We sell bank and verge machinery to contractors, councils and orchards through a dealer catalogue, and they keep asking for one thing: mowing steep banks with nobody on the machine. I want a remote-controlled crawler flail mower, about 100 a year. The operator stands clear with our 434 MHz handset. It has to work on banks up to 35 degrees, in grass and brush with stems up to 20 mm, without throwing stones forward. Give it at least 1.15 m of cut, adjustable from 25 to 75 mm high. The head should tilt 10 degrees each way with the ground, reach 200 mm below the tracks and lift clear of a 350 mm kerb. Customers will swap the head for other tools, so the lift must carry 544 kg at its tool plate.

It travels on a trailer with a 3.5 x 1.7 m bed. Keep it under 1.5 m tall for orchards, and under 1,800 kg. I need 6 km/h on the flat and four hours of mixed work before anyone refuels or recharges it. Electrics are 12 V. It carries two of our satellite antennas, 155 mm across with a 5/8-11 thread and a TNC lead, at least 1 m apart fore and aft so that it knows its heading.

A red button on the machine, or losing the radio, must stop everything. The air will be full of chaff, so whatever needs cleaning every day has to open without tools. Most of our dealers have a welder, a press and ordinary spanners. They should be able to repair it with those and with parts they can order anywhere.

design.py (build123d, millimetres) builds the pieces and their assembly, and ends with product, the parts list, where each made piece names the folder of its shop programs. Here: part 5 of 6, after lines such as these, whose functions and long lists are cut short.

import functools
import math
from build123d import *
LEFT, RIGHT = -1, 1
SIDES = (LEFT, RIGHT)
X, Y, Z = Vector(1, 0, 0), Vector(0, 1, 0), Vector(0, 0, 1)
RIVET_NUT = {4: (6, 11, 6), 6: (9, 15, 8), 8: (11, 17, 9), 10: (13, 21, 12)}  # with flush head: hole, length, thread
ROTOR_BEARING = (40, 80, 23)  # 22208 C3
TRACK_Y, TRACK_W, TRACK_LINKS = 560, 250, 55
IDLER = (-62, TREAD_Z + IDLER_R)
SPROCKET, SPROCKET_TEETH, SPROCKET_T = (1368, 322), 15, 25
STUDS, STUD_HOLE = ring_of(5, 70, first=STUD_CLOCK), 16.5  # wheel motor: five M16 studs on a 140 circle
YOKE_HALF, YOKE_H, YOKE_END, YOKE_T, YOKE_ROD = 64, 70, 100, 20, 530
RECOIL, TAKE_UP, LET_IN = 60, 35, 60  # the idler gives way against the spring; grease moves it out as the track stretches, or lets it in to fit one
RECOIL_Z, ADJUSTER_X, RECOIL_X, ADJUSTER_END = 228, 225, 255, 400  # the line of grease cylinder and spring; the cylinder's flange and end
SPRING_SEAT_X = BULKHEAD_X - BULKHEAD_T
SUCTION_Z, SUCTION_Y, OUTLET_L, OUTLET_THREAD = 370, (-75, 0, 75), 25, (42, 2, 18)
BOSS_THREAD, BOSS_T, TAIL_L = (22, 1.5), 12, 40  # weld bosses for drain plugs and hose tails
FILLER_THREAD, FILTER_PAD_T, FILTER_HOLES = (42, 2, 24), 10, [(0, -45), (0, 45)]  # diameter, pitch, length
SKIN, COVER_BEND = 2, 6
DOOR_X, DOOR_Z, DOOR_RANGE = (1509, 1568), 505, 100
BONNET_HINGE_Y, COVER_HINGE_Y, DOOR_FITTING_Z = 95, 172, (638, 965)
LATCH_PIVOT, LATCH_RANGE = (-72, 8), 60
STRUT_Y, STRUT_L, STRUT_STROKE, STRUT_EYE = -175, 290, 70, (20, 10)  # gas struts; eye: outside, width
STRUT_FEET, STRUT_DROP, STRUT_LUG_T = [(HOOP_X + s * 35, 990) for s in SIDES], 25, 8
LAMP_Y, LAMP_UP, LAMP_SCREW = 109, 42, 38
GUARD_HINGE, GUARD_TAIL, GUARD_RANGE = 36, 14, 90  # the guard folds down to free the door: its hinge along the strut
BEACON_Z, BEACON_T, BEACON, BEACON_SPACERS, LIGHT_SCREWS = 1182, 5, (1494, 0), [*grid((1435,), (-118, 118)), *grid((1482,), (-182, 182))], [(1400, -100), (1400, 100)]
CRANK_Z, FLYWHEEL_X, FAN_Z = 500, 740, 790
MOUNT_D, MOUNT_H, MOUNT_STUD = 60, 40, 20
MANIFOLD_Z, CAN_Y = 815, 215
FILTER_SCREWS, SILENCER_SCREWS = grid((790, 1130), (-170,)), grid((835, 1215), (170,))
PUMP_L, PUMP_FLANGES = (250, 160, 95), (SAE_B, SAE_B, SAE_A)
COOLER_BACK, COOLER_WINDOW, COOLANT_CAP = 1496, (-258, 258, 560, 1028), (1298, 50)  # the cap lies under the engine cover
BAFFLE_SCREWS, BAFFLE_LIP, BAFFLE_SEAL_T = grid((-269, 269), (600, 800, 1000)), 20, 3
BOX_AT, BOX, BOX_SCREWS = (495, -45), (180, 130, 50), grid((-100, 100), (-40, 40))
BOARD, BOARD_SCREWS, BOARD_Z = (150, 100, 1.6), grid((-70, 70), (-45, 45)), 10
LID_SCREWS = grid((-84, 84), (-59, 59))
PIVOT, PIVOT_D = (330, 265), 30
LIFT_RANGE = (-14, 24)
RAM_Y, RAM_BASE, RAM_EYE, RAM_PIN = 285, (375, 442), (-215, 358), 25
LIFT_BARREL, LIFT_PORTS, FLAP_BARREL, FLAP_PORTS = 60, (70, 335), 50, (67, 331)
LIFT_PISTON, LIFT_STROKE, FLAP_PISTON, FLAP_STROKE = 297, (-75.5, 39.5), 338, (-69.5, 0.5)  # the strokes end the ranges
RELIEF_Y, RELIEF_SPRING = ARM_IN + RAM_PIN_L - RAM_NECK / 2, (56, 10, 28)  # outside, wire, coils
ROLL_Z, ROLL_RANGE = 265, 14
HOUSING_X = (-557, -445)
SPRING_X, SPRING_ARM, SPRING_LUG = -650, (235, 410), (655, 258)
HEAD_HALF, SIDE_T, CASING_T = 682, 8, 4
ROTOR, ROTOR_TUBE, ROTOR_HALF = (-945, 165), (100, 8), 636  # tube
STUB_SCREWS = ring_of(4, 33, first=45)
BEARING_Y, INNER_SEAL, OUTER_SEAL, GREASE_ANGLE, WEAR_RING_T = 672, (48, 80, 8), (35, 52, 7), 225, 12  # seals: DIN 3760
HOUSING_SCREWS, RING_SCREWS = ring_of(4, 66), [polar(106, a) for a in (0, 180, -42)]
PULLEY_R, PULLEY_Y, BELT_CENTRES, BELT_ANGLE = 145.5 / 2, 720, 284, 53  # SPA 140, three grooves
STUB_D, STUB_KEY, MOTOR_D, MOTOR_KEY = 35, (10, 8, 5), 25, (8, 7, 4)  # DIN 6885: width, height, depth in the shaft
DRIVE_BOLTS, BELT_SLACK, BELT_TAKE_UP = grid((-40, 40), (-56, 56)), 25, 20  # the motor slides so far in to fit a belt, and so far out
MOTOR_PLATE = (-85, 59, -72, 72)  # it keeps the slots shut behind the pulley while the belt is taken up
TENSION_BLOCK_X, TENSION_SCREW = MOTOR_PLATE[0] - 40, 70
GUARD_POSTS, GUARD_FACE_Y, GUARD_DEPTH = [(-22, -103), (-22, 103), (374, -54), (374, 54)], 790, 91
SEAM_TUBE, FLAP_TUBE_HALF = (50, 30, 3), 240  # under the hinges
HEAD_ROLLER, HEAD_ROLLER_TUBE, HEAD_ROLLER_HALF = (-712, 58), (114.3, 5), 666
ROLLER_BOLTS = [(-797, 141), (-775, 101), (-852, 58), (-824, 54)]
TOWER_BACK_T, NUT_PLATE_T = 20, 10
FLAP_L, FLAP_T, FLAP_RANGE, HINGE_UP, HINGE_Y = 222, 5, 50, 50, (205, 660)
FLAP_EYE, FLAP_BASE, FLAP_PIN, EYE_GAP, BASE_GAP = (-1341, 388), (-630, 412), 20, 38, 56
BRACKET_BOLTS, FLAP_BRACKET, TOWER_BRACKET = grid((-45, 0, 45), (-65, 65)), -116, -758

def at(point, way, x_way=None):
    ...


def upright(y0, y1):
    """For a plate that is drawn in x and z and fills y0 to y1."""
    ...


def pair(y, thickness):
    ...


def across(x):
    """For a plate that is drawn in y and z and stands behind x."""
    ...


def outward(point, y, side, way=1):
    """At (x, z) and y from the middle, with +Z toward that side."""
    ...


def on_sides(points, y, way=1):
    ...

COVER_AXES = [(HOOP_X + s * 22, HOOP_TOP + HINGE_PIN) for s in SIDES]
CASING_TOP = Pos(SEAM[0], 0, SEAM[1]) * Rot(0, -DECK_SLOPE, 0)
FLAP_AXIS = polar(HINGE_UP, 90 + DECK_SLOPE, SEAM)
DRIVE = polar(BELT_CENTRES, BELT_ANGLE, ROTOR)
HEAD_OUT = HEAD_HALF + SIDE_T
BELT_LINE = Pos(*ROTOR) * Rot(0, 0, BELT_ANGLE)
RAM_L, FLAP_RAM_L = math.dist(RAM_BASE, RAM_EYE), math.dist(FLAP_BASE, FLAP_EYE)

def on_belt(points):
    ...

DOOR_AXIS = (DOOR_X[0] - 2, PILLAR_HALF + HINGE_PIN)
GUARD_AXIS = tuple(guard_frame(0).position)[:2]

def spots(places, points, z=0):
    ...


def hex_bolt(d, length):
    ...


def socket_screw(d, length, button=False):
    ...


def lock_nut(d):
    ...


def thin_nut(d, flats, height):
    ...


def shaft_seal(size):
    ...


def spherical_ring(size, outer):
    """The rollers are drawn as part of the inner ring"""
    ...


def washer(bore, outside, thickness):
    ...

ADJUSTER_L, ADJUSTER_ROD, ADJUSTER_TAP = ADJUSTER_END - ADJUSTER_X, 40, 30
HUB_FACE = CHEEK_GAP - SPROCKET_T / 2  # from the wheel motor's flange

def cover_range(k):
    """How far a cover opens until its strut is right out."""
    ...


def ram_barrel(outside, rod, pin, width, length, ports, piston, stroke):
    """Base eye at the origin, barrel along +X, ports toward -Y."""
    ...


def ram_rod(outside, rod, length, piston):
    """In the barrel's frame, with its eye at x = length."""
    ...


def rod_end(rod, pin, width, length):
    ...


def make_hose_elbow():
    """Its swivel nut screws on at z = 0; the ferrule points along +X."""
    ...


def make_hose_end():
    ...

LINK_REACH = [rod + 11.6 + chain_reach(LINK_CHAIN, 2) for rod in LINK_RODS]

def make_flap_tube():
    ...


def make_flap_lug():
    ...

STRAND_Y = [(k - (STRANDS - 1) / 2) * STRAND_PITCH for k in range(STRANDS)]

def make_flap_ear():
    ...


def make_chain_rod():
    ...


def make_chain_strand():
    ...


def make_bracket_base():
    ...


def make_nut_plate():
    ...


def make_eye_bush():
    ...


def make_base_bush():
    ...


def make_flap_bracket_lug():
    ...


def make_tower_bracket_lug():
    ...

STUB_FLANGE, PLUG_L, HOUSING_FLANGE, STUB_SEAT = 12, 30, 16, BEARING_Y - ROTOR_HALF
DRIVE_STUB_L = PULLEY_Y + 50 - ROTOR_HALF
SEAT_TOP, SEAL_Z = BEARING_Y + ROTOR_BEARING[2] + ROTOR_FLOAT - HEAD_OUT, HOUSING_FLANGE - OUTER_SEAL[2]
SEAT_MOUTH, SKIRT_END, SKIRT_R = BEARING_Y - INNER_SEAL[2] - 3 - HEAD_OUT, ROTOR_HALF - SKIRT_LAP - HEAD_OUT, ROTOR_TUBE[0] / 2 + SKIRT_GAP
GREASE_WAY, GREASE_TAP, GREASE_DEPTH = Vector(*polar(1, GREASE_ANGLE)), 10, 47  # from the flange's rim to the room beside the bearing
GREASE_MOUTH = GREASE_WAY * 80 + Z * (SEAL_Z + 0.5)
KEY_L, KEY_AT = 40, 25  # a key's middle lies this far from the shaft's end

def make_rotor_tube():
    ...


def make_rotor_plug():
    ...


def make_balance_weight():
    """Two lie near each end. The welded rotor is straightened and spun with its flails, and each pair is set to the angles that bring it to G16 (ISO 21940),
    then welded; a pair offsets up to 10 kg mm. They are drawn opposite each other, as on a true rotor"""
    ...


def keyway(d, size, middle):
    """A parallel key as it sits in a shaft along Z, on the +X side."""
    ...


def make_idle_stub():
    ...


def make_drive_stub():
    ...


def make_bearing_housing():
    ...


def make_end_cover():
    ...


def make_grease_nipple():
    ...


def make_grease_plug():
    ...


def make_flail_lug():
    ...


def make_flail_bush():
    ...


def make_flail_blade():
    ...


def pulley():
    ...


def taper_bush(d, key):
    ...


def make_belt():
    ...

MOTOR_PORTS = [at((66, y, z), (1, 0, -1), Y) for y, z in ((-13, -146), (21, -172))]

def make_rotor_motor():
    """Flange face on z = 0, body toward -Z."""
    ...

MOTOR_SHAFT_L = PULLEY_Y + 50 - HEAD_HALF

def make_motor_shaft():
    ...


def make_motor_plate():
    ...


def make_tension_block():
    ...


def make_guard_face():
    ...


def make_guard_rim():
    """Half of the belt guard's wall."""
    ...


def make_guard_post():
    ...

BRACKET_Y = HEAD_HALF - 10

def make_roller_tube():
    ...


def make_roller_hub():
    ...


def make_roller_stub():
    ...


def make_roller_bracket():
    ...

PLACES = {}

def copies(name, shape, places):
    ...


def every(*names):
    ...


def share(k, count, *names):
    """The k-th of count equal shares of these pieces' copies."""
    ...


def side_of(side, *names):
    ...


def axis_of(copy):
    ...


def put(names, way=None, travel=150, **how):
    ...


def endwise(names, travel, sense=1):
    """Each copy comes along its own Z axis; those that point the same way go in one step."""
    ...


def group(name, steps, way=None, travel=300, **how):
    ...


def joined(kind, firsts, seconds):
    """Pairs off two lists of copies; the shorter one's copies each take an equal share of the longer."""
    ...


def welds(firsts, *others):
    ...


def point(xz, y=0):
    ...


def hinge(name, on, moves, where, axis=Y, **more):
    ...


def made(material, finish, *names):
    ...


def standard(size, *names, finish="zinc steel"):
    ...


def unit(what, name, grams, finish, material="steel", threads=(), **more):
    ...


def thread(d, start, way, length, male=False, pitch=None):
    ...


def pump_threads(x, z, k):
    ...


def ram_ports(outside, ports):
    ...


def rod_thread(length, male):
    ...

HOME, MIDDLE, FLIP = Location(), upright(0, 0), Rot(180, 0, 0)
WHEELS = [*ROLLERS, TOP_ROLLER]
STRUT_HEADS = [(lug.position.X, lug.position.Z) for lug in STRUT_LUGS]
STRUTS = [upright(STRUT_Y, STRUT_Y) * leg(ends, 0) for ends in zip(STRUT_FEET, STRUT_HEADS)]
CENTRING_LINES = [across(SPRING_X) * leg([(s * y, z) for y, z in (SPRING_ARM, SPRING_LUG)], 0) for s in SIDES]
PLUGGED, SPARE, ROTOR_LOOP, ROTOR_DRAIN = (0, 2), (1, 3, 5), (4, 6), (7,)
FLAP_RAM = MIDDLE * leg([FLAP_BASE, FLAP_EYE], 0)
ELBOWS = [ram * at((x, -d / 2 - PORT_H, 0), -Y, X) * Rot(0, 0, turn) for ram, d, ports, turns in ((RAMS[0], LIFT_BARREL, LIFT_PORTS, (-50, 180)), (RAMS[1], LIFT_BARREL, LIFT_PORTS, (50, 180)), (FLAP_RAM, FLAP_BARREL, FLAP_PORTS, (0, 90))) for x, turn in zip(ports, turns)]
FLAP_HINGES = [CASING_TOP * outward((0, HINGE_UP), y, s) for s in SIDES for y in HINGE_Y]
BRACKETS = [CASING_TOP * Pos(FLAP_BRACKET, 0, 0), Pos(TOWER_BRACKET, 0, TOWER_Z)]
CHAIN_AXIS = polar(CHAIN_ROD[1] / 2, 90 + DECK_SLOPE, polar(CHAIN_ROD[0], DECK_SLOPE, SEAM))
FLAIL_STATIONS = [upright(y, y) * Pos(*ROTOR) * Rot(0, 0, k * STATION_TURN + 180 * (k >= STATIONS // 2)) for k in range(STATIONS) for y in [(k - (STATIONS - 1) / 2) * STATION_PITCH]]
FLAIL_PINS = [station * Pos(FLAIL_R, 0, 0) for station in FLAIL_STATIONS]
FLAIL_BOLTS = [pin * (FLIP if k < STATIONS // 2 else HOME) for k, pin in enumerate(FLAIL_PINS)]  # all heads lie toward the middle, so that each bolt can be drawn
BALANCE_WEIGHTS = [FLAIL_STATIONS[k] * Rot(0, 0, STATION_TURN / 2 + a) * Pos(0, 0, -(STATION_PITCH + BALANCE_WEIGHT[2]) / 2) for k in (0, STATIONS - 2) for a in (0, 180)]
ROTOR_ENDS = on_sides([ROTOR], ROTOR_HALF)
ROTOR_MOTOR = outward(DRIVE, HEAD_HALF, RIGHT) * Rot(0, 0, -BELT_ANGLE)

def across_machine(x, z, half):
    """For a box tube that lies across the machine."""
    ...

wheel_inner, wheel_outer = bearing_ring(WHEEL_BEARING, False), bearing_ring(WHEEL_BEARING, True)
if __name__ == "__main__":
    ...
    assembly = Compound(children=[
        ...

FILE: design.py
        *copies("Flap tube", make_flap_tube(), [CASING_TOP * across_machine(-6 - SEAM_TUBE[0] / 2, -FLAP_T - SEAM_TUBE[1] / 2, FLAP_TUBE_HALF)]),  # Flap tube
        *copies("Flap ear", make_flap_ear(), pair(HEAD_HALF, SIDE_T)),  # Flap ear
        *copies("Flap lug", make_flap_lug(), [CASING_TOP * upright(s * (y - 9), s * (y - 1)) for s in SIDES for y in HINGE_Y]),  # Flap lug
        *copies("Flap bolt", hex_bolt(12, 40), spots(FLAP_HINGES, [(0, 0)], 8)),  # Flap bolt
        *copies("Flap nut", lock_nut(12), [p * FLIP * Pos(0, 0, 12.5) for p in FLAP_HINGES]),  # Flap nut
        *copies("Chain rod", make_chain_rod(), [outward(CHAIN_AXIS, 0, RIGHT)]),  # Chain rod
        *copies("Chain strand", make_chain_strand(), [at(point(CHAIN_AXIS, y), Y, -Z) for y in STRAND_Y]),  # Chain strand
        *copies("Bracket base", make_bracket_base(), BRACKETS),  # Bracket base
        *copies("Bracket bolt", hex_bolt(10, 25), spots(BRACKETS, BRACKET_BOLTS, 8)),  # Bracket bolt
        *copies("Nut plate", make_nut_plate(), [p * Pos(0, 0, -t - NUT_PLATE_T) for p, t in zip(BRACKETS, (FLAP_T, 6))]),  # Nut plate
        *copies("Flap bracket lug", make_flap_bracket_lug(), [BRACKETS[0] * Pos(0, 0, 8) * p for p in pair(EYE_GAP / 2, 8)]),  # Flap bracket lug
        *copies("Tower bracket lug", make_tower_bracket_lug(), [BRACKETS[1] * Pos(0, 0, 8) * p for p in pair(BASE_GAP / 2, 8)]),  # Tower bracket lug
        *copies("Flap barrel", ram_barrel(FLAP_BARREL, 25, FLAP_PIN, BASE_GAP - 2, 370, FLAP_PORTS, FLAP_PISTON, FLAP_STROKE), [FLAP_RAM]),  # Flap barrel
        *copies("Flap rod", ram_rod(FLAP_BARREL, 25, FLAP_RAM_L, FLAP_PISTON), [FLAP_RAM]),  # Flap rod
        *copies("Flap rod end", rod_end(25, FLAP_PIN, EYE_GAP - 2, FLAP_RAM_L), [FLAP_RAM]),  # Flap rod end
        *copies("Hose elbow", make_hose_elbow(), ELBOWS),  # Hose elbow
        *copies("Eye bush", make_eye_bush(), [outward(FLAP_EYE, EYE_GAP / 2, RIGHT, -1)]),  # Eye bush
        *copies("Base bush", make_base_bush(), [outward(FLAP_BASE, BASE_GAP / 2, RIGHT, -1)]),  # Base bush
        *copies("Eye bolt", hex_bolt(16, 80), [outward(FLAP_EYE, EYE_GAP / 2 + 8, RIGHT)]),  # Eye bolt
        *copies("Base bolt", hex_bolt(16, 100), [outward(FLAP_BASE, BASE_GAP / 2 + 8, RIGHT)]),  # Base bolt
        *copies("Clevis nut", lock_nut(16), [outward(FLAP_EYE, EYE_GAP / 2 + 8, LEFT), outward(FLAP_BASE, BASE_GAP / 2 + 8, LEFT)]),  # Clevis nut

        *copies("Rotor tube", make_rotor_tube(), [outward(ROTOR, ROTOR_HALF, LEFT, -1)]),  # Rotor tube
        *copies("Rotor plug", make_rotor_plug(), on_sides([ROTOR], ROTOR_HALF, -1)),  # Rotor plug
        *copies("Flail lug", make_flail_lug(), [station * Pos(0, 0, z) for station in FLAIL_STATIONS for z in (6, -14)]),  # Flail lug
        *copies("Balance weight", make_balance_weight(), BALANCE_WEIGHTS),  # Balance weight
        *copies("Flail bush", make_flail_bush(), spots(FLAIL_PINS, [(0, 0)], -6)),  # Flail bush
        *copies("Flail blade", make_flail_blade(), [pin * turn * Pos(0, 0, 0.25) for pin in FLAIL_PINS for turn in (HOME, FLIP)]),  # Flail blade
        *copies("Flail bolt", hex_bolt(16, 50), spots(FLAIL_BOLTS, [(0, 0)], 14)),  # Flail bolt
        *copies("Flail nut", lock_nut(16), [pin * FLIP * Pos(0, 0, 14) for pin in FLAIL_BOLTS]),  # Flail nut
        *copies("Idle stub", make_idle_stub(), ROTOR_ENDS[:1]),  # Idle stub
        *copies("Drive stub", make_drive_stub(), ROTOR_ENDS[1:]),  # Drive stub
        *copies("Stub screw", socket_screw(10, 30), spots(ROTOR_ENDS, STUB_SCREWS, STUB_FLANGE)),  # Stub screw
        *copies("Rotor bearing inner", spherical_ring(ROTOR_BEARING, False), on_sides([ROTOR], BEARING_Y)),  # Rotor bearing inner
        *copies("Rotor bearing outer", spherical_ring(ROTOR_BEARING, True), on_sides([ROTOR], BEARING_Y)),  # Rotor bearing outer
        *copies("Bearing housing", make_bearing_housing(), on_sides([ROTOR], HEAD_OUT)),  # Bearing housing
        *copies("Housing screw", socket_screw(10, 35), spots(PLACES["Bearing housing"], HOUSING_SCREWS, HOUSING_FLANGE)),  # Housing screw
        *copies("End cover", make_end_cover(), [outward(ROTOR, HEAD_OUT + SEAL_Z, LEFT)]),  # End cover
        *copies("Shaft seal", shaft_seal(OUTER_SEAL), [outward(ROTOR, HEAD_OUT + SEAL_Z, RIGHT)]),  # Shaft seal
        *copies("Inner seal", shaft_seal(INNER_SEAL), on_sides([ROTOR], HEAD_OUT + SEAT_MOUTH)),  # Inner seal
        *copies("Grease plug", make_grease_plug(), [PLACES["Bearing housing"][0] * at(GREASE_MOUTH, GREASE_WAY)]),  # Grease plug
        *copies("Grease nipple", make_grease_nipple(), [PLACES["Bearing housing"][1] * at(GREASE_MOUTH, GREASE_WAY)]),  # Grease nipple
        *copies("Rotor key", keyway(STUB_D, STUB_KEY, DRIVE_STUB_L - KEY_AT), ROTOR_ENDS[1:]),  # Rotor key
        *copies("Rotor pulley", pulley(), [outward(ROTOR, PULLEY_Y, RIGHT)]),  # Rotor pulley
        *copies("Rotor taper bush", taper_bush(STUB_D, STUB_KEY), PLACES["Rotor pulley"]),  # Rotor taper bush
        *copies("Rotor motor", make_rotor_motor(), [ROTOR_MOTOR]),  # Rotor motor
        *copies("Hose end", make_hose_end(), [ROTOR_MOTOR * port for port in MOTOR_PORTS]),  # Hose end
        *copies("Motor shaft", make_motor_shaft(), [ROTOR_MOTOR]),  # Motor shaft
        *copies("Motor key", keyway(MOTOR_D, MOTOR_KEY, MOTOR_SHAFT_L - KEY_AT), [ROTOR_MOTOR]),  # Motor key
        *copies("Motor pulley", pulley(), [ROTOR_MOTOR * Pos(0, 0, PULLEY_Y - HEAD_HALF)]),  # Motor pulley
        *copies("Motor taper bush", taper_bush(MOTOR_D, MOTOR_KEY), PLACES["Motor pulley"]),  # Motor taper bush
        *copies("Motor plate", make_motor_plate(), [ROTOR_MOTOR * Pos(0, 0, SIDE_T)]),  # Motor plate
        *copies("Drive screw", socket_screw(12, 40), [p * FLIP for p in spots([ROTOR_MOTOR], DRIVE_BOLTS, -16)]),  # Drive screw
        *copies("Tension block", make_tension_block(), [ROTOR_MOTOR * across(TENSION_BLOCK_X) * Pos(0, SIDE_T)]),  # Tension block
        *copies("Tension screw", hex_bolt(10, TENSION_SCREW), [ROTOR_MOTOR * at((MOTOR_PLATE[0] - TENSION_SCREW, 0, SIDE_T + 10.5), -X, Y)]),  # Tension screw
        *copies("Jam nut", thin_nut(10, 16, 5), [ROTOR_MOTOR * at((TENSION_BLOCK_X, 0, SIDE_T + 10.5), -X, Y)]),  # Jam nut
        *copies("Belt", make_belt(), [outward(ROTOR, PULLEY_Y, RIGHT) * Rot(0, 0, -BELT_ANGLE)]),  # Belt
        *copies("Guard post", make_guard_post(), [outward(p, HEAD_OUT, RIGHT) for p in on_belt(GUARD_POSTS)]),  # Guard post
        *copies("Guard face", make_guard_face(), [upright(GUARD_FACE_Y - SKIN, GUARD_FACE_Y) * BELT_LINE]),  # Guard face
        *copies("Guard rim", make_guard_rim(), [upright(0, GUARD_FACE_Y - SKIN) * BELT_LINE * turn for turn in (HOME, Pos(0, 0, GUARD_DEPTH) * Rot(180, 0, 0))]),  # Guard rim
        *copies("Guard screw", socket_screw(8, 12), [outward(p, GUARD_FACE_Y, RIGHT) for p in on_belt(GUARD_POSTS)]),  # Guard screw

        *copies("Roller tube", make_roller_tube(), [outward(HEAD_ROLLER, HEAD_ROLLER_HALF, LEFT, -1)]),  # Roller tube
        *copies("Roller hub", make_roller_hub(), on_sides([HEAD_ROLLER], HEAD_ROLLER_HALF - 30)),  # Roller hub
        *copies("Hub bearing inner", wheel_inner, on_sides([HEAD_ROLLER], HEAD_ROLLER_HALF - 22)),  # Hub bearing inner
        *copies("Hub bearing outer", wheel_outer, on_sides([HEAD_ROLLER], HEAD_ROLLER_HALF - 22)),  # Hub bearing outer
        *copies("Roller stub", make_roller_stub(), on_sides([HEAD_ROLLER], BRACKET_Y, -1)),  # Roller stub
        *copies("Roller bracket", make_roller_bracket(), pair(BRACKET_Y, 10)),  # Roller bracket
        *copies("Roller washer", washer(10.5, 20, 2), on_sides(ROLLER_BOLTS[1::2], HEAD_OUT)),  # Roller washer
        *copies("Roller bolt", hex_bolt(10, 20), on_sides(ROLLER_BOLTS[::2], HEAD_OUT) + spots(PLACES["Roller washer"], [(0, 0)], 2)),  # Roller bolt
    ])

    YELLOW, BLACK, ZINC = "#f0bf0a paint", "#1b1c1f paint", "zinc steel"
    S355, S235, DC01, C45 = "structural steel S355", "mild steel S235", "steel DC01", "steel C45"
    DARK, PLASTIC, RUBBER, CAST = "blackened steel", "black plastic", "black rubber", "#2b2c30 paint"
    BEARING, SPHERICAL = "ball bearing 6206-2RS C3 30x62x16", "spherical roller bearing 22208 C3 40x80x23"
    IDLER_SPHERICAL = "spherical roller bearing 22206 C3 30x62x20"
    WHEEL_MOTOR = "radial piston wheel motor 500 cm3, 250 bar, spring-applied disc brake, speed pickup"
    LIFT_RAM, FLAP_CYLINDER = "hydraulic cylinder 50/25, stroke 115, 160 bar, bushed eyes, hose-burst valve in the rod side's port", "hydraulic cylinder 40/25, stroke 70, 160 bar"
    PISTON_MOTOR = "axial piston motor 19 cm3, 350 bar, with outrigger bearing"
    DIESEL = "three-cylinder turbo diesel engine 42 kW at 2800 rpm, with starter, alternator 14 V 60 A and fan"
    HINGE, TOGGLE, FLASHER = "steel strap hinge 70 mm", "toggle latch 100 mm with keeper", "LED beacon 12 V 9 W"
    RELIEF, CENTRING = "tension spring 10 x 56, 28 coils, free length 340, initial tension 400 N, with its chain", "tension spring 8 x 52, 21 coils, free length 222, with its chain and eye rod"
    RIGHT_CENTRING = "tension spring 8 x 52, 21 coils, free length 222, with its chain and short eye rod"

    ADJUSTER = f"track adjuster: grease cylinder {ADJUSTER_ROD}, stroke {TAKE_UP + LET_IN}, with fill and bleed valve"
    BOSS_END = [thread(BOSS_THREAD[0], (0, 0, 0), -Z, BOSS_T, True, BOSS_THREAD[1])]
    GAS_STRUT = "gas strut 22/9, 70 stroke, 600 N, with eyes"
    NECK = [thread(22, (0, 0, 0), -Z, 14, True, 1.5)]
    PORT = [thread(24, (0, 0, 0), -Z, 24, True, 1.5)]

    pieces = {
        **made(S355, BLACK, "Tub wall", "Tub floor", "Tub nose", "Tub tail", "Cross tube", "Deck", "Tank floor", "Front shelf bar", "Rear shelf bar", "Pivot bracket", "Ram bracket",
               "Inner cheek", "Outer cheek", "Track roof", "Spring bulkhead", "Yoke rail", "Lashing plate", "Lashing ring", "Idler hub", "Idler disc", "Yoke bar", "Yoke plate", "Spring guide", "Spring seat", "Sprocket cap", "Motor bridge", "Valve rail",
               "Inner arm", "Outer arm", "Arm web", "Lift beam", "Hitch bar", "Tool plate", "Pivot boss", "Coupler plate", "Headstock", "Roll housing", "Stop pin", "Spring arm", "Roll spigot", "Roll disc",
               "Skid plate", "Skid shoe", "Rotor tube", "Rotor plug", "Flail lug", "Balance weight", "Pin keeper", "Roller tube", "Roller hub", "Roller stub", "Roller bracket", "Motor plate", "Axle washer"),
        **made(S235, BLACK, "Oil tank shell", "Oil tank left", "Oil tank right", "Filler neck", "Tank outlet", "Tank boss", "Tank pad", "Tank lid", "Heat shield", "Cooler baffle", "Vent screen", "Filter pad", "Gauge boss", "Nose plate", "Hoop post", "Hoop brace", "Hoop bar", "Pillar arch", "Pillar post", "Panel tab", "Strut bracket",
               "Track cover", "Shelf", "Battery frame", "Fuel tank shell", "Fuel tank end", "Tray post", "Guard foot", "Guard strut", "Guard upright", "Guard top", "Guard rung", "Top rung", "Guard lug", "Guard stop", "Beacon plate", "Beacon spacer", "Curtain strip"),
        **made(S355, YELLOW, "Left side plate", "Right side plate", "Casing top", "Casing back", "Rear beam", "Seam tube", "Flap tube", "Tower top", "Tower back", "Tower side", "Lifting eye", "Spring lug", "Bearing brow", "Case rim",
               "Hinge lug", "Lug gusset", "Wear ring", "Flap", "Flap ear", "Flap lug", "Bracket base", "Nut plate", "Flap bracket lug", "Tower bracket lug", "Tension block", "Guard post"),
        **made(DC01, YELLOW, "Left front panel", "Right front panel", "Rear panel", "Control panel", "Recess floor", "Bonnet", "Bonnet nose", "Engine cover", "Door rim", "Door grille", "Guard face", "Guard rim"),
        **made(S235, YELLOW, "Strut lug", "Door stop"),
        **made(S235, ZINC, "Tray", "Battery strap", "Pin washer", "Spigot washer"),
        **made("stainless steel 304", "stainless steel", "Chain rod", "Dust collar"),
        **made(C45, BLACK, "Track roller", "Bearing housing"),
        **made(C45, ZINC, "Roller axle", "Idler axle", "Hinge bush", "Guard bush"),
        **made(C45, DARK, "Flail bush", "Eye bush", "Base bush"),
        **made("alloy steel 42CrMo4", ZINC, "Pivot pin", "Ram pin", "Idle stub", "Drive stub"),
        **made("alloy steel 42CrMo4", BLACK, "Flail blade"),
        **made("wear steel 450 HB", BLACK, "Sprocket"),
        **made("spring steel", BLACK, "Recoil spring"),
        **made("rubber NR", RUBBER, "Rear curtain"), **made("rubber EPDM", RUBBER, "Baffle seal"), **made("rubber NBR", RUBBER, "Tank gasket"),
        **made("FR4", "green", "Driver board"),
        # Screws in tapped holes and rivet nuts are fitted with medium thread locker.
        **standard("ISO4017 M8x12", "Cover screw", finish=DARK), **standard("ISO4017 M10x20", "Pin bolt", "Ring screw"), **standard("ISO4017 M10x20", "Roller bolt", finish=DARK),
        **standard("ISO4017 M10x25", "Mount bolt", "Seat bolt"), **standard("ISO4017 M10x25", "Bracket bolt", finish=DARK), **standard("ISO4017 M10x30", "Curtain bolt"), **standard("ISO4017 M10x55", "Guard hinge bolt"),
        **standard(f"ISO4017 M10x{TENSION_SCREW}", "Tension screw"),
        **standard("ISO4017 M12x20", "Guard bolt"), **standard("ISO4017 M12x30", "Skid bolt", "Link bolt", "Spigot bolt"), **standard("ISO4017 M12x40", "Flap bolt", "Spring bolt"),
        **standard("ISO4017 M16x30", "Idler bolt", finish=DARK), **standard("ISO4017 M16x35", "Axle bolt", "Headstock bolt", finish=DARK),
        **standard("ISO4017 M16x50", "Flail bolt"), **standard("ISO4017 M16x80", "Eye bolt"), **standard("ISO4017 M16x100", "Base bolt"),
        **standard("ISO4762 M3x6", "Board screw"), **standard("ISO4762 M4x12", "Lid screw"), **standard("ISO4762 M5x10", "Module screw", "Beacon screw", "Tank screw"),
        **standard("ISO4762 M6x10", "Strap screw"), **standard("ISO4762 M6x16", "Filter screw"), **standard("ISO4762 M6x65", "Spacer screw"), **standard("ISO4762 M8x12", "Guard screw", finish=DARK),
        **standard("ISO4762 M8x16", "Shelf screw"), **standard("ISO4762 M8x20", "Valve screw", "Canister screw"),
        **standard("ISO4762 M10x30", "Stub screw", "Gear pump screw"), **standard("ISO4762 M10x35", "Housing screw", finish=DARK),
        **standard("ISO4762 M12x30", "Motor screw", "Skid screw", "Pump screw", finish=DARK), **standard("ISO4762 M12x40", "Drive screw"),
        **standard("ISO7380 M4x8", "Lamp screw"), **standard("ISO7380 M4x12", "Latch screw", "Keeper screw", finish=DARK),
        **standard("RIVET 4x3.5", "Screen rivet", finish=YELLOW), **standard("ISO7380 M6x12", "Light screw", "Bonnet screw"), **standard("ISO7380 M6x16", "Hinge screw", "Baffle screw", finish=DARK), **standard("ISO7380 M6x20", "Leaf screw", finish=DARK),
        **standard("ISO7380 M8x16", "Tray screw"), **standard("ISO7380 M8x20", "Panel screw", finish=DARK), **standard("ISO4026 M6x8", "Grease plug", finish=DARK),
        **standard("ISO7040 M6", "Hinge nut", "Bonnet nut"), **standard("ISO7040 M10", "Mount nut", "Guard nut"), **standard("ISO7040 M12", "Flap nut", "Spring nut", "Skid nut"),
        **standard("ISO7040 M16", "Wheel nut", "Flail nut", "Clevis nut"), **standard("ISO7040 M20", "Tension nut"), **standard("ISO4035 M10", "Jam nut"), **standard("ISO4035 M24x1.5", "Coupler nut"),
        **standard("ISO4035 M12", "Aerial nut"), **standard("ISO7089 M10", "Roller washer", finish=DARK), **standard("ISO7089 M12", "Hinge washer"), **standard("ISO7089 M16", "Wheel washer"), **standard(f"ROD M20x{YOKE_ROD}", "Yoke rod"),
        **{k: v for (d, (_, length, threaded)), grams in zip(RIVET_NUT.items(), (1, 4, 6, 9))
           for k, v in unit(f"blind rivet nut M{d}, knurled, flush head", f"Rivet nut M{d}", grams, ZINC, threads=[thread(d, (0, 0, threaded - length), -Z, threaded)]).items()},
        **unit("grommet for a 14 hole", "Antenna grommet", 1, RUBBER, "rubber EPDM"), **unit("grommet for a 24 hole", "Roof grommet", 3, RUBBER, "rubber EPDM"),
        **unit("edge trim 12 x 6 with steel spine, for 2 mm sheet, 610 long", "Edge trim", 45, RUBBER, "rubber EPDM"),
        **unit("grommet for a 56 hole", "Shelf grommet", 10, RUBBER, "rubber EPDM"), **unit("ribbed rubber plug for a 19 bore", "Hitch plug", 5, RUBBER, "rubber EPDM"),
        **{k: v for name in ("Roller", "Hub") for ring, grams in (("inner", 70), ("outer", 130)) for k, v in unit(BEARING, f"{name} bearing {ring}", grams, "steel").items()},
        **unit(IDLER_SPHERICAL, "Idler bearing inner", 180, "steel"), **unit(IDLER_SPHERICAL, "Idler bearing outer", 110, "steel"),
        **unit(SPHERICAL, "Rotor bearing inner", 330, "steel"), **unit(SPHERICAL, "Rotor bearing outer", 200, "steel"),
        **unit("self-lubricating bronze bush ISO 4379 30x38x40", "Pivot bush", 150, "bronze", "bronze"), **unit("self-lubricating flanged bronze bush ISO 4379 70x80x40", "Roll bush", 470, "bronze", "bronze"),
        **unit("rubber track 250x72x55 with steel links and cords", "Track", 72000, "#37383b rubber", "rubber"),
        **unit("double-lip shaft seal 40x62x7 NBR, packed with grease", "Wheel seal", 18, RUBBER, "rubber NBR"),
        **unit(ADJUSTER, "Adjuster barrel", 2500, BLACK, threads=[thread(20, (0, 0, ADJUSTER_L), -Z, ADJUSTER_TAP, pitch=2.5)]),
        **unit(ADJUSTER, "Adjuster rod", 1800, "chrome", threads=[thread(20, (0, 0, YOKE_END - ADJUSTER_X), Z, YOKE_T, True, 2.5)]),
        **unit(WHEEL_MOTOR, "Wheel motor", 27000, BLACK),
        **unit(WHEEL_MOTOR, "Wheel hub", 7000, "steel", threads=[thread(16, (*p, HUB_FACE + 74), -Z, 50, True) for p in STUDS]),
        **unit(DIESEL, "Engine", 205000, CAST, "cast iron", pump_threads(FLYWHEEL_X, CRANK_Z, 0) + [thread(8, (*p, MANIFOLD_Z), -Z, 20) for p in FILTER_SCREWS + SILENCER_SCREWS]),
        **unit(DIESEL, "Fan", 1200, PLASTIC, "PA6"),
        **unit("three-core cooler for water, oil and charge air, with shroud and 3 bar oil bypass", "Cooler", 26000, CAST, "aluminium", [thread(6, (COOLER_BACK, y, z), -X, 14) for y, z in BAFFLE_SCREWS]),
        **unit("dry air filter 5 inch with clip-on lid, in a foot with two hand-latched bands", "Air filter", 2500, PLASTIC, "PP"), **unit("exhaust silencer with tail pipe", "Silencer", 7000, DARK),
        **unit("anti-vibration mount 60x40, stud M10x20, type B", "Rubber mount", 260, RUBBER, threads=[thread(10, (0, 0, 0), -Z, MOUNT_STUD, True), thread(10, (0, 0, MOUNT_H), -Z, 18)]),
        **unit("tandem axial piston pump 2 x 21 cm3, 250 bar, with 25 bar charge pump, reliefs and brake release valve, proportional coils 12 V, SAE B", "Track pump", 29000, CAST, "cast iron", pump_threads(-PUMP_L[0], 0, 1)),
        **unit("axial piston pump 21 cm3, 350 bar, with charge pump and reliefs, proportional coils 12 V, SAE B", "Rotor pump", 17000, CAST, "cast iron", pump_threads(-PUMP_L[1], 0, 2)),
        **unit("gear pump 6 cm3, 160 bar, SAE A", "Gear pump", 3200, CAST, "aluminium"),
        **unit("valve block 12 V: open-centre NG6 valves for lift and flap, float valve, load-holding cartridges, flow controls, relief 160 bar", "Valve block", 13000, CAST),
        **unit("tank-top return filter 10 micron, with its seal", "Return filter", 900, "aluminium", "aluminium"),
        **unit("tank-mounted suction strainer 100 micron, M42x2, with seal, 25 mm hose tail and clip", "Strainer", 850, ZINC, threads=[thread(OUTLET_THREAD[0], (0, 0, OUTLET_L), -Z, 14, True, OUTLET_THREAD[1])]),
        **unit("drain plug M22x1.5 with sealing ring", "Drain plug", 75, ZINC, threads=BOSS_END), **unit("hose tail M22x1.5 x 16 with sealing ring and clip", "Hose tail", 80, ZINC, threads=BOSS_END),
        **unit("diesel pick-up unit: swirl pot with foot valve, level sender 10 to 180 ohm, anti-siphon valve, 8 mm hose tails with clips", "Fuel pickup", 450, PLASTIC, "acetal (POM)"),
        **unit("filler cap M42x2 with gasket and roll-over vent", "Filler cap", 110, PLASTIC, "PA6", [thread(FILLER_THREAD[0], (0, 0, 45), -Z, 18, True, FILLER_THREAD[1])]),
        **unit("oil level gauge, 127 centres", "Level gauge", 180, "#56595e paint", "aluminium"),
        **unit("hollow screw M10x35 with bonded seals", "Gauge screw", 30, ZINC, threads=[thread(10, (0, 0, 0), -Z, 35, True)]),
        **unit("lead-acid battery 12 V 60 Ah, L2", "Battery", 15000, PLASTIC, "PP"), **unit("covered battery pole clamp 12 V with fuses 250 A, 80 A and 40 A", "Battery fuse", 220, "red plastic", "brass"),
        **unit("radio receiver 434 MHz, 12 V, CAN, with stop contact and aerial socket", "Receiver", 700, "dark grey plastic", "PA6"),
        **unit("satellite and inertial navigation unit with tilt sensor, 12 V, CAN", "Navigator", 400, "aluminium", "aluminium"),
        **unit("sealed fuse box 12 V 40 A with ignition relay", "Fuse box", 250, PLASTIC, "PA6"),
        **unit("die-cast enclosure 180x130x53 IP66 with cable entry frame", "Driver box", 620, "aluminium", "aluminium", [thread(4, (*p, BOX[2]), -Z, 12) for p in LID_SCREWS] + [thread(3, (*p, BOARD_Z), -Z, 7) for p in BOARD_SCREWS]),
        **unit("lid with gasket for enclosure 180x130", "Driver lid", 190, "aluminium", "aluminium"),
        **unit("panel display 12 V, CAN, 22 mm neck", "Display", 60, "#39464f plastic", "PC", NECK), **unit("two-pole battery isolator switch 12 V 250 A, 22 mm", "Isolator", 90, PLASTIC, "PA6", NECK),
        **unit("capped charging socket 12 V, 22 mm", "Charging socket", 40, PLASTIC, "PA6", NECK), **unit("ignition key switch 12 V, 22 mm", "Key switch", 80, "chrome", "zinc", NECK),
        **unit("emergency stop button 22 mm, 2 NC, 10 A", "Stop button", 60, "#c8202c plastic", "PA6", NECK),
        **unit("panel nut M22x1.5", "Control nut", 4, PLASTIC, "PA6", [thread(22, (0, 0, 0), Z, 5, pitch=1.5)]),
        **unit("LED pilot lamp 12 V, 8 mm", "Pilot lamp", 6, "#a02818 plastic", "PC", [thread(8, (0, 0, 0), -Z, 22, True, 0.75)]),
        **unit("panel nut M8x0.75", "Pilot lamp nut", 2, "brass", "brass", [thread(8, (0, 0, 0), Z, 5, pitch=0.75)]),
        **unit("LED spot lamp 12 V 5 W, 36 mm", "Nose lamp", 90, "chrome", "aluminium", [thread(4, (s * LAMP_SCREW, 0, 0), -Z, 6) for s in SIDES]),
        **unit("survey GNSS antenna 155 mm, 5/8-11, TNC", "Antenna", 400, "white plastic", "ASA", [thread(15.875, (0, 0, 0), Z, 22, pitch=2.309)]),
        **unit("hexagon bolt 5/8-11 UNC x 3/4", "Antenna bolt", 60, ZINC, threads=[thread(15.875, (0, 0, 0), -Z, 19, True, 2.309)]),
        **unit("low-profile aerial 434 MHz, M12 stud", "Aerial", 60, PLASTIC, "ASA", [thread(12, (0, 0, 0), -Z, 14, True)]),
        **unit("ball-lock pin 8 x 26", "Guard pin", 35, DARK),
        **unit(FLASHER, "Beacon", 180, "light grey plastic", "PC"), **unit(FLASHER, "Beacon lens", 150, "#f2601c plastic", "PC"),
        **unit("LED light bar 12 V 36 W, 280 mm", "Light bar", 800, BLACK, "aluminium", [thread(6, (0, y, 0), -Z, 14) for _, y in LIGHT_SCREWS]),
        **unit(HINGE, "Hinge leaf", 120, BLACK), **unit(HINGE, "Hinge strap", 140, BLACK),
        **unit(GAS_STRUT, "Strut tube", 170, BLACK), **unit(GAS_STRUT, "Strut rod", 90, "chrome"),
        **unit("shoulder screw 10 x 10, M8", "Strut screw", 20, DARK, threads=[thread(8, (0, 0, 0), -Z, 8, True)]),
        **unit(TOGGLE, "Latch", 35, BLACK), **unit(TOGGLE, "Latch lever", 55, BLACK), **unit("keeper for toggle latch 100 mm", "Keeper", 15, BLACK),
        **unit(LIFT_RAM, "Lift barrel", 4200, BLACK, threads=ram_ports(LIFT_BARREL, LIFT_PORTS)),
        **unit(LIFT_RAM, "Lift rod", 1500, "chrome", threads=rod_thread(RAM_L, True)), **unit(LIFT_RAM, "Lift rod end", 1100, BLACK, threads=rod_thread(RAM_L, False)),
        **unit(FLAP_CYLINDER, "Flap barrel", 3000, BLACK, threads=ram_ports(FLAP_BARREL, FLAP_PORTS)),
        **unit(FLAP_CYLINDER, "Flap rod", 1400, "chrome", threads=rod_thread(FLAP_RAM_L, True)), **unit(FLAP_CYLINDER, "Flap rod end", 900, BLACK, threads=rod_thread(FLAP_RAM_L, False)),
        **unit("hose elbow DKOL 90, M16x1.5", "Hose elbow", 130, ZINC, threads=[thread(16, (0, 0, 0), -Z, 12, pitch=1.5)]),
        **unit("straight hose end DKOS 16S, M24x1.5, 400 bar", "Hose end", 210, ZINC, threads=[thread(24, (0, 0, 0), -Z, 12, pitch=1.5)]),
        **unit(RELIEF, "Relief spring", 2650, "#262b33 paint", "spring steel"),
        **unit(CENTRING, "Centring spring", 1100, "#262b33 paint", "spring steel"),
        **unit(RELIEF, "Relief chain", 350, ZINC), **unit(CENTRING, "Spring link", 190, ZINC),
        **unit(RIGHT_CENTRING, "Right centring spring", 1100, "#262b33 paint", "spring steel"), **unit(RIGHT_CENTRING, "Right spring link", 175, ZINC),
        **unit("long-link chain DIN 763 6 mm, 6 links", "Chain strand", 160, ZINC),
        **unit("bulkhead quick coupler ISO 7241 A 1/2 inch, 250 bar, with plug and hose ferrules", "Coupler", 650, ZINC, threads=PORT),
        **unit("bulkhead quick coupler ISO 7241 A 1/2 inch, 250 bar, with hose ferrule", "Spare coupler", 450, ZINC, threads=PORT),
        **unit("bulkhead screw-type flat-face coupler 5/8 inch, 400 bar, 75 l/min, with plug and hose ferrules", "Rotor coupler", 900, ZINC, threads=PORT),
        **unit("bulkhead flat-face coupler ISO 16028 3/8 inch, with plug and hose ferrules", "Drain coupler", 550, ZINC, threads=PORT),
        **unit("dust cap with strap for 1/2 inch coupler, red", "Red dust cap", 15, "#d8322a rubber", "rubber"),
        **unit("dust cap with strap for 1/2 inch coupler, blue", "Blue dust cap", 15, "#2468c4 rubber", "rubber"),
        **unit(PISTON_MOTOR, "Rotor motor", 10500, CAST, "cast iron", [thread(24, p.position, -Plane(p).z_dir, 14, True, 1.5) for p in MOTOR_PORTS]), **unit(PISTON_MOTOR, "Motor shaft", 900, "steel"),
        **{k: v for name, d in (("Rotor", STUB_D), ("Motor", MOTOR_D)) for part, grams in (("pulley", 3200), ("taper bush", 450))
           for k, v in unit(f"V-pulley SPA 140 x 3 with taper clamp bush 1615 x {d} and its screws", f"{name} {part}", grams, DARK, "cast iron").items()},
        **unit("banded V-belt 3 x XPA 1007", "Belt", 420, RUBBER, "rubber"),
        **unit("parallel key DIN 6885 A 10x8x40", "Rotor key", 24, "steel"), **unit("parallel key DIN 6885 A 8x7x40", "Motor key", 17, "steel"),
        **unit("shaft seal 35x52x7 NBR", "Shaft seal", 14, RUBBER, "rubber NBR"), **unit("shaft seal 48x80x8 NBR", "Inner seal", 38, RUBBER, "rubber NBR"),
        **unit("rubber-coated end cover 52x7 with grease nipple", "End cover", 45, RUBBER, "rubber NBR"),
        **unit("grease nipple DIN 71412 A M6", "Grease nipple", 3, ZINC, threads=[thread(6, (0, 0, 0), -Z, 6, True)]),
    }

    side_name = {LEFT: "left", RIGHT: "right"}
    bodies, joints, stops, loops, couples, springs, drives = {"chassis": []}, [], [], [], [], [], []
    collars, seals = every("Dust collar"), every("Wheel seal")
    for k, s in enumerate(SIDES):
        n, y, c = side_name[s], s * TRACK_Y, k + 1
        bodies[f"{n} sprocket"] = side_of(s, "Wheel hub", "Sprocket", "Sprocket cap", "Wheel washer", "Wheel nut")
        bodies[f"{n} yoke"] = side_of(s, "Yoke bar", "Yoke plate", "Adjuster barrel", "Adjuster rod", "Yoke rod", "Recoil spring", "Tension nut", "Idler axle", "Idler bearing inner", "Idler bolt") + collars[24 + 2 * k:26 + 2 * k]
        bodies[f"{n} idler"] = side_of(s, "Idler hub", "Idler disc", "Idler bearing outer") + seals[24 + 2 * k:26 + 2 * k]
        joints += [hinge(f"{n} track", "chassis", f"{n} sprocket", point(SPROCKET, y), -Y),
                   {"name": f"{n} recoil", "type": "slide", "on": "chassis", "moves": f"{n} yoke", "at": point(IDLER, y), "axis": list(X), "range": [0, RECOIL]},
                   hinge(f"{n} idler", f"{n} yoke", f"{n} idler", point(IDLER, y), -Y)]
        stops += [{"joint": f"{n} recoil", "at": 0, "between": [f"Tension nut-{c}", f"Spring seat-{c}"]}, {"joint": f"{n} recoil", "at": RECOIL, "between": [f"Adjuster barrel-{c}", f"Spring guide-{c}"]}]
        springs += [{"copy": f"Recoil spring-{c}", "from": [f"{n} yoke", [RECOIL_X, y, RECOIL_Z]], "to": ["chassis", [SPRING_SEAT_X, y, RECOIL_Z]]}]
        couples += [{"follows": f"{n} idler", "drive": f"{n} track", "between": [f"Idler disc-{c}", f"Sprocket-{c}"], "belt": f"Track-{c}"}]
        drives += [{"joint": f"{n} track", "by": [f"Wheel motor-{c}", f"Wheel hub-{c}"], "rated": 1500, "peak": 1800, "speed": 650, "brake": True}]
        for i, wheel in enumerate(WHEELS):
            name = f"{n} roller {i + 1}"
            bodies[name] = share(6 * k + i, 12, "Track roller", "Roller bearing outer") + share(6 * k + i, 14, "Wheel seal")
            joints += [hinge(name, "chassis", name, point(wheel, y), -Y)]
            couples += [{"follows": name, "drive": f"{n} track", "between": [bodies[name][0], f"Sprocket-{c}"], "belt": f"Track-{c}"}]

    bodies["lift"] = [*every("Inner arm", "Outer arm", "Arm web", "Lift beam", "Hitch bar", "Hitch plug", "Coupler nut", "Tool plate", "Pivot boss", "Pivot bush", "Coupler plate", "Coupler", "Spare coupler", "Rotor coupler", "Drain coupler", "Red dust cap", "Blue dust cap",
                             "Headstock", "Headstock bolt", "Roll housing", "Roll bush", "Stop pin", "Spring arm", "Link bolt", "Spring link", "Centring spring", "Right spring link", "Right centring spring"),
                      *every("Ram pin")[1::2], *every("Pin keeper")[1:4:2], *every("Pin washer")[1:8:2], *every("Pin bolt")[1:8:2], *every("Hinge bush")[4:6], *every("Hinge washer")[4:]]
    bodies["head"] = [*every("Left side plate", "Right side plate", "Casing top", "Casing back", "Rear beam", "Seam tube", "Tower top", "Tower back", "Tower side", "Roll spigot", "Roll disc", "Spigot washer", "Spigot bolt",
                             "Lifting eye", "Spring lug", "Spring bolt", "Spring nut", "Bearing brow", "Case rim", "Hinge lug", "Lug gusset", "Wear ring", "Ring screw", "Skid plate", "Skid shoe", "Skid screw", "Skid bolt", "Skid nut",
                             "Rear curtain", "Curtain strip", "Curtain bolt", "Rivet nut M10", "Flap bolt", "Flap nut", "Tower bracket lug", "Base bush", "Base bolt", "Rotor bearing outer", "Bearing housing", "Housing screw", "End cover", "Shaft seal",
                             "Inner seal", "Grease plug", "Grease nipple", "Jam nut", "Rotor motor", "Hose end", "Motor plate", "Drive screw", "Tension block", "Tension screw", "Belt", "Guard post", "Guard face", "Guard rim", "Guard screw", "Hub bearing inner", "Roller stub", "Roller bracket", "Roller washer", "Roller bolt"),
                      *share(1, 2, "Bracket base", "Nut plate", "Bracket bolt", "Clevis nut"), *every("Hinge bush")[:4], *every("Hinge bush")[6:], *every("Hinge washer")[:4]]
    bodies["flap"] = [*every("Flap", "Flap tube", "Flap ear", "Flap lug", "Chain rod", "Chain strand", "Flap bracket lug", "Eye bush", "Eye bolt"), *share(0, 2, "Bracket base", "Nut plate", "Bracket bolt", "Clevis nut")]
    bodies["rotor"] = every("Rotor tube", "Rotor plug", "Flail lug", "Balance weight", "Flail bush", "Flail bolt", "Flail nut", "Idle stub", "Drive stub", "Stub screw", "Rotor bearing inner", "Rotor key", "Rotor pulley", "Rotor taper bush")
    bodies["motor shaft"] = every("Motor shaft", "Motor key", "Motor pulley", "Motor taper bush")
    bodies["rear roller"] = every("Roller tube", "Roller hub", "Hub bearing outer")
    joints += [hinge("lift", "chassis", "lift", point(PIVOT), range=list(LIFT_RANGE)),
               hinge("head roll", "lift", "head", [HOUSING_X[0], 0, ROLL_Z], X, range=[-ROLL_RANGE, ROLL_RANGE], after={"lift": LIFT_RANGE[1]}),  # it rolls at any height that the ground allows
               hinge("flap", "head", "flap", point(FLAP_AXIS), range=[0, FLAP_RANGE]),
               hinge("rotor motor", "head", "motor shaft", point(DRIVE, HEAD_HALF)),
               hinge("rotor", "head", "rotor", point(ROTOR)),
               hinge("rear roller", "head", "rear roller", point(HEAD_ROLLER))]
    stops += [{"joint": "head roll", "at": s * ROLL_RANGE, "between": ["Roll disc-1", "Stop pin-1"]} for s in SIDES]
    couples += [{"follows": "rotor", "drive": "rotor motor", "between": ["Rotor pulley-1", "Motor pulley-1"], "belt": "Belt-1"}]
    rams = [(f"{side_name[s]} ram", "chassis", "lift", RAM_BASE, RAM_EYE, s * RAM_Y, f"Lift barrel-{k + 1}", f"Lift rod-{k + 1}", list(LIFT_STROKE)) for k, s in enumerate(SIDES)]
    rams += [("flap ram", "head", "flap", FLAP_BASE, FLAP_EYE, 0, "Flap barrel-1", "Flap rod-1", list(FLAP_STROKE))]
    for k, (name, on, works, base, eye, y, barrel, rod, stroke) in enumerate(rams):
        bodies[f"{name} barrel"], bodies[f"{name} rod"] = [barrel, *share(k, 3, "Hose elbow")], [rod, rod.replace("rod", "rod end")]
        joints += [hinge(f"{name} swing", on, f"{name} barrel", point(base, y)),
                   {"name": name, "type": "slide", "on": f"{name} barrel", "moves": f"{name} rod", "at": point(base, y), "axis": list((Vector(point(eye)) - Vector(point(base))).normalized()), "range": stroke}]
        loops += [{"between": [f"{name} rod", works], "at": point(eye, y), "axis": list(Y)}]
    for k, blade in enumerate(every("Flail blade")):
        bodies[f"flail {k + 1}"] = [blade]
        joints += [hinge(f"flail {k + 1}", "rotor", f"flail {k + 1}", PLACES["Flail blade"][k].position, slack=True)]
    centring = [every("Spring link", "Centring spring"), every("Right spring link", "Right centring spring")]
    for k, s in enumerate(SIDES):
        bodies[f"{side_name[s]} ram rod"] += side_of(s, "Relief chain", "Relief spring")  # taut between the cylinder's two pins, they keep in line with its rod
        springs += [{"copy": f"Relief spring-{k + 1}", "from": [f"{side_name[s]} ram rod", list(PLACES["Relief spring"][k].position)], "to": ["chassis", point(RAM_BASE, s * RELIEF_Y)]},
                    {"copy": centring[k][1], "from": ["lift", list((CENTRING_LINES[k] * Pos(LINK_REACH[k], 0, 0)).position)], "to": ["head", [SPRING_X, s * SPRING_LUG[0], SPRING_LUG[1]]]}]
    guard_pins = {f"guard pin {k + 1}": pin for k, pin in enumerate(every("Guard pin"))}
    for (name, pin), place in zip(guard_pins.items(), PLACES["Guard pin"]):
        bodies[name] = [pin]
        joints += [{"name": name, "type": "slide", "on": "chassis", "moves": name, "at": list(place.position), "axis": list(Z), "range": [0, 40], "comes_out": True}]
    bodies["rear guard"] = every("Guard strut", "Guard upright", "Guard top", "Guard rung", "Top rung")
    joints += [hinge("rear guard", "chassis", "rear guard", point(GUARD_AXIS), range=[0, GUARD_RANGE], after=dict.fromkeys(guard_pins, 40), holds_by=["Guard pin-1", "Top rung-1"])]
    stops += [{"joint": "rear guard", "at": angle, "between": ["Guard strut-1", f"Guard stop-{k + 1}"]} for k, angle in enumerate((0, GUARD_RANGE))]
    covers = {"bonnet": every("Bonnet", "Bonnet nose", "Nose lamp", "Lamp screw", "Bonnet screw", "Bonnet nut"), "engine cover": every("Engine cover", "Vent screen", "Screen rivet"), "door": every("Door rim", "Door grille", "Door stop")}
    for k, (name, own) in enumerate(covers.items()):
        tube, rod = f"Strut tube-{k + 1}", f"Strut rod-{k + 1}"
        # A latch stays shut because its toggle goes past centre against the keeper
        latches = {f"{name} latch {n + 1}": 2 * k + n for n in (0, 1)}
        for latch, n in latches.items():
            place = PLACES["Latch"][n]
            bodies[latch] = [f"Latch lever-{n + 1}"]
            joints += [hinge(latch, "chassis", latch, (place * Pos(0, *LATCH_PIVOT)).position, Plane(place).x_dir, range=[0, LATCH_RANGE], holds_by=[f"Latch-{n + 1}", f"Latch lever-{n + 1}"])]
        bodies[name] = [*own, *share(k, 3, "Hinge strap", "Hinge screw", "Hinge nut", "Keeper", "Keeper screw"), *share(k, 6, "Rivet nut M4")]
        if name == "door":
            joints += [hinge(name, "chassis", name, [*DOOR_AXIS, DOOR_FITTING_Z[0]], Z, range=[0, DOOR_RANGE], after={**dict.fromkeys(latches, LATCH_RANGE), "rear guard": GUARD_RANGE})]
            stops += [{"joint": name, "at": DOOR_RANGE, "between": ["Door stop-1", "Pillar arch-1"]}]
            continue
        bodies[name] += [f"Strut screw-{k + 1}", *share(k, 2, "Antenna", "Antenna bolt", "Antenna grommet", "Strut lug")]
        bodies[f"{name} strut tube"], bodies[f"{name} strut rod"] = [tube], [rod]
        joints += [hinge(name, "chassis", name, point(COVER_AXES[k]), Y * -SIDES[k], range=[0, cover_range(k)], after=dict.fromkeys(latches, LATCH_RANGE), holds_by=[tube, rod]),
                   hinge(f"{name} strut swing", "chassis", f"{name} strut tube", point(STRUT_FEET[k], STRUT_Y)),
                   {"name": f"{name} strut", "type": "slide", "on": f"{name} strut tube", "moves": f"{name} strut rod", "at": point(STRUT_FEET[k], STRUT_Y), "axis": list(Plane(STRUTS[k]).x_dir), "range": [0, STRUT_STROKE]}]
        loops += [{"between": [f"{name} strut rod", name], "at": point(STRUT_HEADS[k], STRUT_Y), "axis": list(Y)}]
        stops += [{"joint": name, "at": cover_range(k), "between": [tube, rod]}]
    # Lift: two annuli of 1473 mm2 at 160 bar, on a lever of 151 when lowest and 169 as drawn. Flap: 766 mm2 on 24 when shut. Rotor: 19 cm3 at 350 bar.
    drives += [{"joint": "lift", "by": ["Lift barrel-1", "Lift rod-1"], "rated": 7100, "peak": 7900, "speed": 8, "brake": True},
               {"joint": "flap", "by": ["Flap barrel-1", "Flap rod-1"], "rated": 240, "peak": 240, "speed": 20, "brake": True},
               {"joint": "rotor motor", "by": ["Rotor motor-1", "Motor shaft-1"], "rated": 85, "peak": 100, "speed": 18000}]

    tabs = {s: side_of(s, "Panel tab") for s in SIDES}
    couplers = every("Coupler", "Spare coupler", "Rotor coupler", "Drain coupler")
    side_plates = ["Left side plate-1", "Right side plate-1"]
    joins = [  # all welds are MIG
        *welds(every("Tub wall"), "Tub floor-1", "Tub nose-1", "Tub tail-1", "Cross tube-1", "Cross tube-2", "Deck-1", "Tank floor-1"),
        *welds(every("Inner cheek"), "Cross tube-1", "Cross tube-2"), *welds(every("Inner cheek"), every("Track roof"), every("Spring bulkhead")), *welds(every("Outer cheek"), every("Track roof"), every("Spring bulkhead")),
        *welds(every("Yoke rail"), [f"{n} cheek-{c}" for c in (1, 2) for n in ("Inner", "Outer")]),
        *welds("Cross tube-1", every("Pivot bracket"), every("Ram bracket")), *welds(every("Motor bridge"), every("Tub wall"), every("Inner cheek"), "Cross tube-2"), *welds("Tub floor-1", every("Valve rail")),
        *welds("Oil tank shell-1", "Tank floor-1", "Oil tank left-1", "Oil tank right-1", "Filler neck-1", every("Tank outlet"), every("Tank boss")[2:], "Tank pad-1", "Filter pad-1", "Nose plate-1", "Front shelf bar-1"),
        *welds("Tank floor-1", "Oil tank left-1", "Oil tank right-1", "Tank boss-1"), *welds("Oil tank left-1", every("Gauge boss")),
        *welds("Deck-1", every("Hoop post"), every("Pillar post"), "Pillar arch-1"), *welds(every("Hoop post"), every("Hoop brace"), "Rear shelf bar-1"), *welds("Hoop bar-1", every("Hoop brace")), *welds("Pillar arch-1", every("Pillar post")),
        *(j for k, s in enumerate(SIDES) for j in welds(tabs[s][:1], "Shelf-1") + welds(tabs[s][1:5], f"Hoop post-{k + 1}") + welds(tabs[s][5:6], "Deck-1") + welds(tabs[s][6:], f"Pillar post-{k + 1}")),
        *welds(every("Lashing plate"), every("Outer cheek"), every("Lashing ring")[:2]), *welds(every("Outer cheek"), every("Lashing ring")[2:]), *welds(every("Idler hub"), every("Idler disc")), *welds(every("Yoke plate"), every("Yoke bar")), *welds(every("Spring seat"), every("Spring guide")),
        *welds(every("Pin keeper"), ["Ram bracket-2", "Outer arm-1", "Ram bracket-4", "Outer arm-2", *every("Tub wall")]),
        *welds("Fuel tank shell-1", "Shelf-1", every("Fuel tank end"), "Filler neck-2", "Tank pad-2", every("Tray post")), *welds("Shelf-1", every("Fuel tank end"), "Tank boss-2", "Battery frame-1"), *welds("Fuel tank end-2", "Heat shield-1"),
        *welds("Control panel-1", "Left front panel-1", "Recess floor-1"), *welds("Bonnet-1", "Bonnet nose-1"), *welds(every("Bonnet", "Engine cover"), every("Strut lug")), *welds("Hoop bar-1", "Strut bracket-1"),
        *welds("Door rim-1", "Door grille-1", "Door stop-1"),
        *welds(every("Guard lug"), "Guard foot-1"), *(j for s in SIDES for j in welds(side_of(s, "Guard lug"), *side_of(s, "Guard stop"))),
        *welds(every("Guard strut"), every("Guard upright")), *welds(every("Guard top"), every("Guard upright"), "Top rung-1"), *welds(every("Guard upright"), *every("Guard rung")),
        *(j for arm in ("Inner arm", "Outer arm") for j in welds(every(arm), every("Arm web"), every("Pivot boss"), every("Coupler plate"), "Hitch bar-1", "Tool plate-1")), *welds(every("Inner arm"), "Lift beam-1"),
        *welds("Headstock-1", "Roll housing-1", "Stop pin-1", every("Spring arm")),
        *welds(side_plates, "Casing top-1", "Casing back-1", "Rear beam-1", "Seam tube-1"), *welds("Casing back-1", "Casing top-1", "Rear beam-1", "Tower top-1", every("Tower side")),
        *welds("Tower back-1", "Rear beam-1", "Tower top-1", "Roll spigot-1"), *welds(every("Flap", "Tower top"), every("Nut plate")), *welds("Tower top-1", every("Tower side")), *welds("Roll spigot-1", "Roll disc-1"),
        *welds("Casing top-1", "Seam tube-1", every("Lifting eye"), every("Hinge lug")), *welds(every("Hinge lug"), every("Lug gusset")), *welds("Rear beam-1", every("Spring lug")),
        *welds("Left side plate-1", "Bearing brow-1"), *welds("Right side plate-1", "Case rim-1", "Tension block-1", every("Guard post")),
        *welds(every("Skid plate"), every("Skid shoe")), *welds("Guard face-1", every("Guard rim")),
        *welds("Flap-1", "Chain rod-1"),  # only tacked at its ends, after coating, and ground free to change a strand
        *welds("Flap-1", "Flap tube-1", every("Flap ear"), every("Flap lug")), *welds("Bracket base-1", every("Flap bracket lug")), *welds("Bracket base-2", every("Tower bracket lug")),
        *welds("Rotor tube-1", every("Rotor plug"), every("Flail lug"), every("Balance weight")), *welds("Roller tube-1", every("Roller hub")), *welds(every("Roller stub"), every("Roller bracket")),
        *joined("press", every("Roller bearing outer", "Idler bearing outer"), every("Track roller", "Idler hub")), *joined("press", seals, every("Track roller", "Idler hub")),
        *joined("press", every("Hub bearing outer"), every("Roller hub")), *joined("press", every("Rotor bearing inner"), ["Idle stub-1", "Drive stub-1"]),
        *joined("press", every("Pivot bush"), every("Pivot boss")), *joined("press", every("Roll bush"), "Roll housing-1"),
        *joined("press", ["End cover-1", "Shaft seal-1"], every("Bearing housing")), *joined("press", every("Inner seal"), every("Bearing housing")), *joined("press", every("Hitch plug"), "Hitch bar-1"),
        *(j for k, s in enumerate(SIDES) for j in joined("crimp", side_of(s, "Rivet nut M8"), ["Nose plate-1"] * 2 + tabs[s])), *joined("crimp", every("Rivet nut M10"), "Rear beam-1"),
        *joined("crimp", every("Rivet nut M6"), ["Hoop bar-1", "Pillar arch-1"]),
        *joined("crimp", every("Rivet nut M4"), ["Bonnet-1"] * 2 + ["Engine cover-1"] * 2 + ["Door rim-1"] * 2 + ["Left front panel-1", "Right front panel-1"] + ["Pillar arch-1"] * 4),
        *joined("clamp", "Battery fuse-1", "Battery-1"), *joined("clamp", every("Edge trim"), every("Rear panel")),
        *joined("clamp", ["Rotor taper bush-1", "Motor taper bush-1"], ["Drive stub-1", "Motor shaft-1"]),
        *joined("linked", every("Chain strand"), "Chain rod-1"),
        *joined("press", every("Red dust cap", "Blue dust cap"), [c for _, c in sorted(zip(PLUGGED + SPARE + ROTOR_LOOP + ROTOR_DRAIN, couplers))]),  # stretched rubber rings
    ]

    def wheel_set(hub, axle, inner, outer, k):
        """The axle goes through the k-th wheel, then a bearing, a seal and a collar onto each end."""
        steps = endwise([axle], 200)
        for a, b, seal, collar in zip(inner, outer, share(k, 14, "Wheel seal"), share(k, 14, "Dust collar")):
            steps += put([a, b], axis_of(a), 45) + endwise([seal], 30) + endwise([collar], 30)
        return hub + steps

    def track_frame(k, s):
        c, rails = k + 1, side_of(s, "Yoke rail")
        outer = put(f"Outer cheek-{c}") + put(rails[2:], -Y * s, 40) + put(f"Lashing plate-{c}", Y * s) + put(every("Lashing ring")[k::2], Y * s)
        return group(f"{side_name[s]} track frame", put(f"Inner cheek-{c}") + put(rails[:2], Y * s, 40) + put(f"Spring bulkhead-{c}", Y * s) + group(f"outer cheek {c}", outer, Y * s) + put(f"Track roof-{c}", Z), Y * s)

    def running_gear(k, s):
        c = k + 1
        idler = wheel_set(put(f"Idler hub-{c}") + put(f"Idler disc-{c}", Y * s), f"Idler axle-{c}", side_of(s, "Idler bearing inner"), side_of(s, "Idler bearing outer"), 12 + k)
        # A press closes the spring solid once, to preset it (its free length is the one after that), then to its fitted length; the nut is run down and not touched again
        yoke = (put(f"Yoke plate-{c}") + put(side_of(s, "Yoke bar"), -X) + put(side_of(s, "Adjuster barrel", "Adjuster rod"), X, 60) + put(f"Yoke rod-{c}", X, 60) + put(f"Recoil spring-{c}", X, 700)
                + group(f"spring seat {c}", put(f"Spring seat-{c}") + put(f"Spring guide-{c}", -X), X, 500) + put(f"Tension nut-{c}", X, 60))
        steps = group(f"yoke {c}", yoke, -X, 1200) + endwise(side_of(s, "Seat bolt"), 35) + group(f"idler {c}", idler, -X, 400) + endwise(side_of(s, "Idler bolt"), 55)
        for i in range(6 * k, 6 * k + 6):
            roller = wheel_set(put(f"Track roller-{i + 1}"), f"Roller axle-{i + 1}", share(i, 12, "Roller bearing inner"), share(i, 12, "Roller bearing outer"), i)
            steps += group(f"roller {i + 1}", roller, Z if i % 6 == 5 else -Z, 200) + endwise(share(i, 12, "Axle washer"), 20) + endwise(share(i, 12, "Axle bolt"), 45)
        steps += put(f"Track cover-{c}", Y * s) + endwise(side_of(s, "Cover screw"), 20)
        steps += put([f"Wheel motor-{c}", f"Wheel hub-{c}"], Y * s, 400) + endwise(side_of(s, "Motor screw"), 40) + put(f"Sprocket-{c}", Y * s) + put(f"Sprocket cap-{c}", Y * s) + endwise(side_of(s, "Wheel washer"), 40) + endwise(side_of(s, "Wheel nut"), 40)
        return steps + put(f"Track-{c}", in_place="wound")  # an endless track, levered on with the grease cylinder empty and then pumped tight
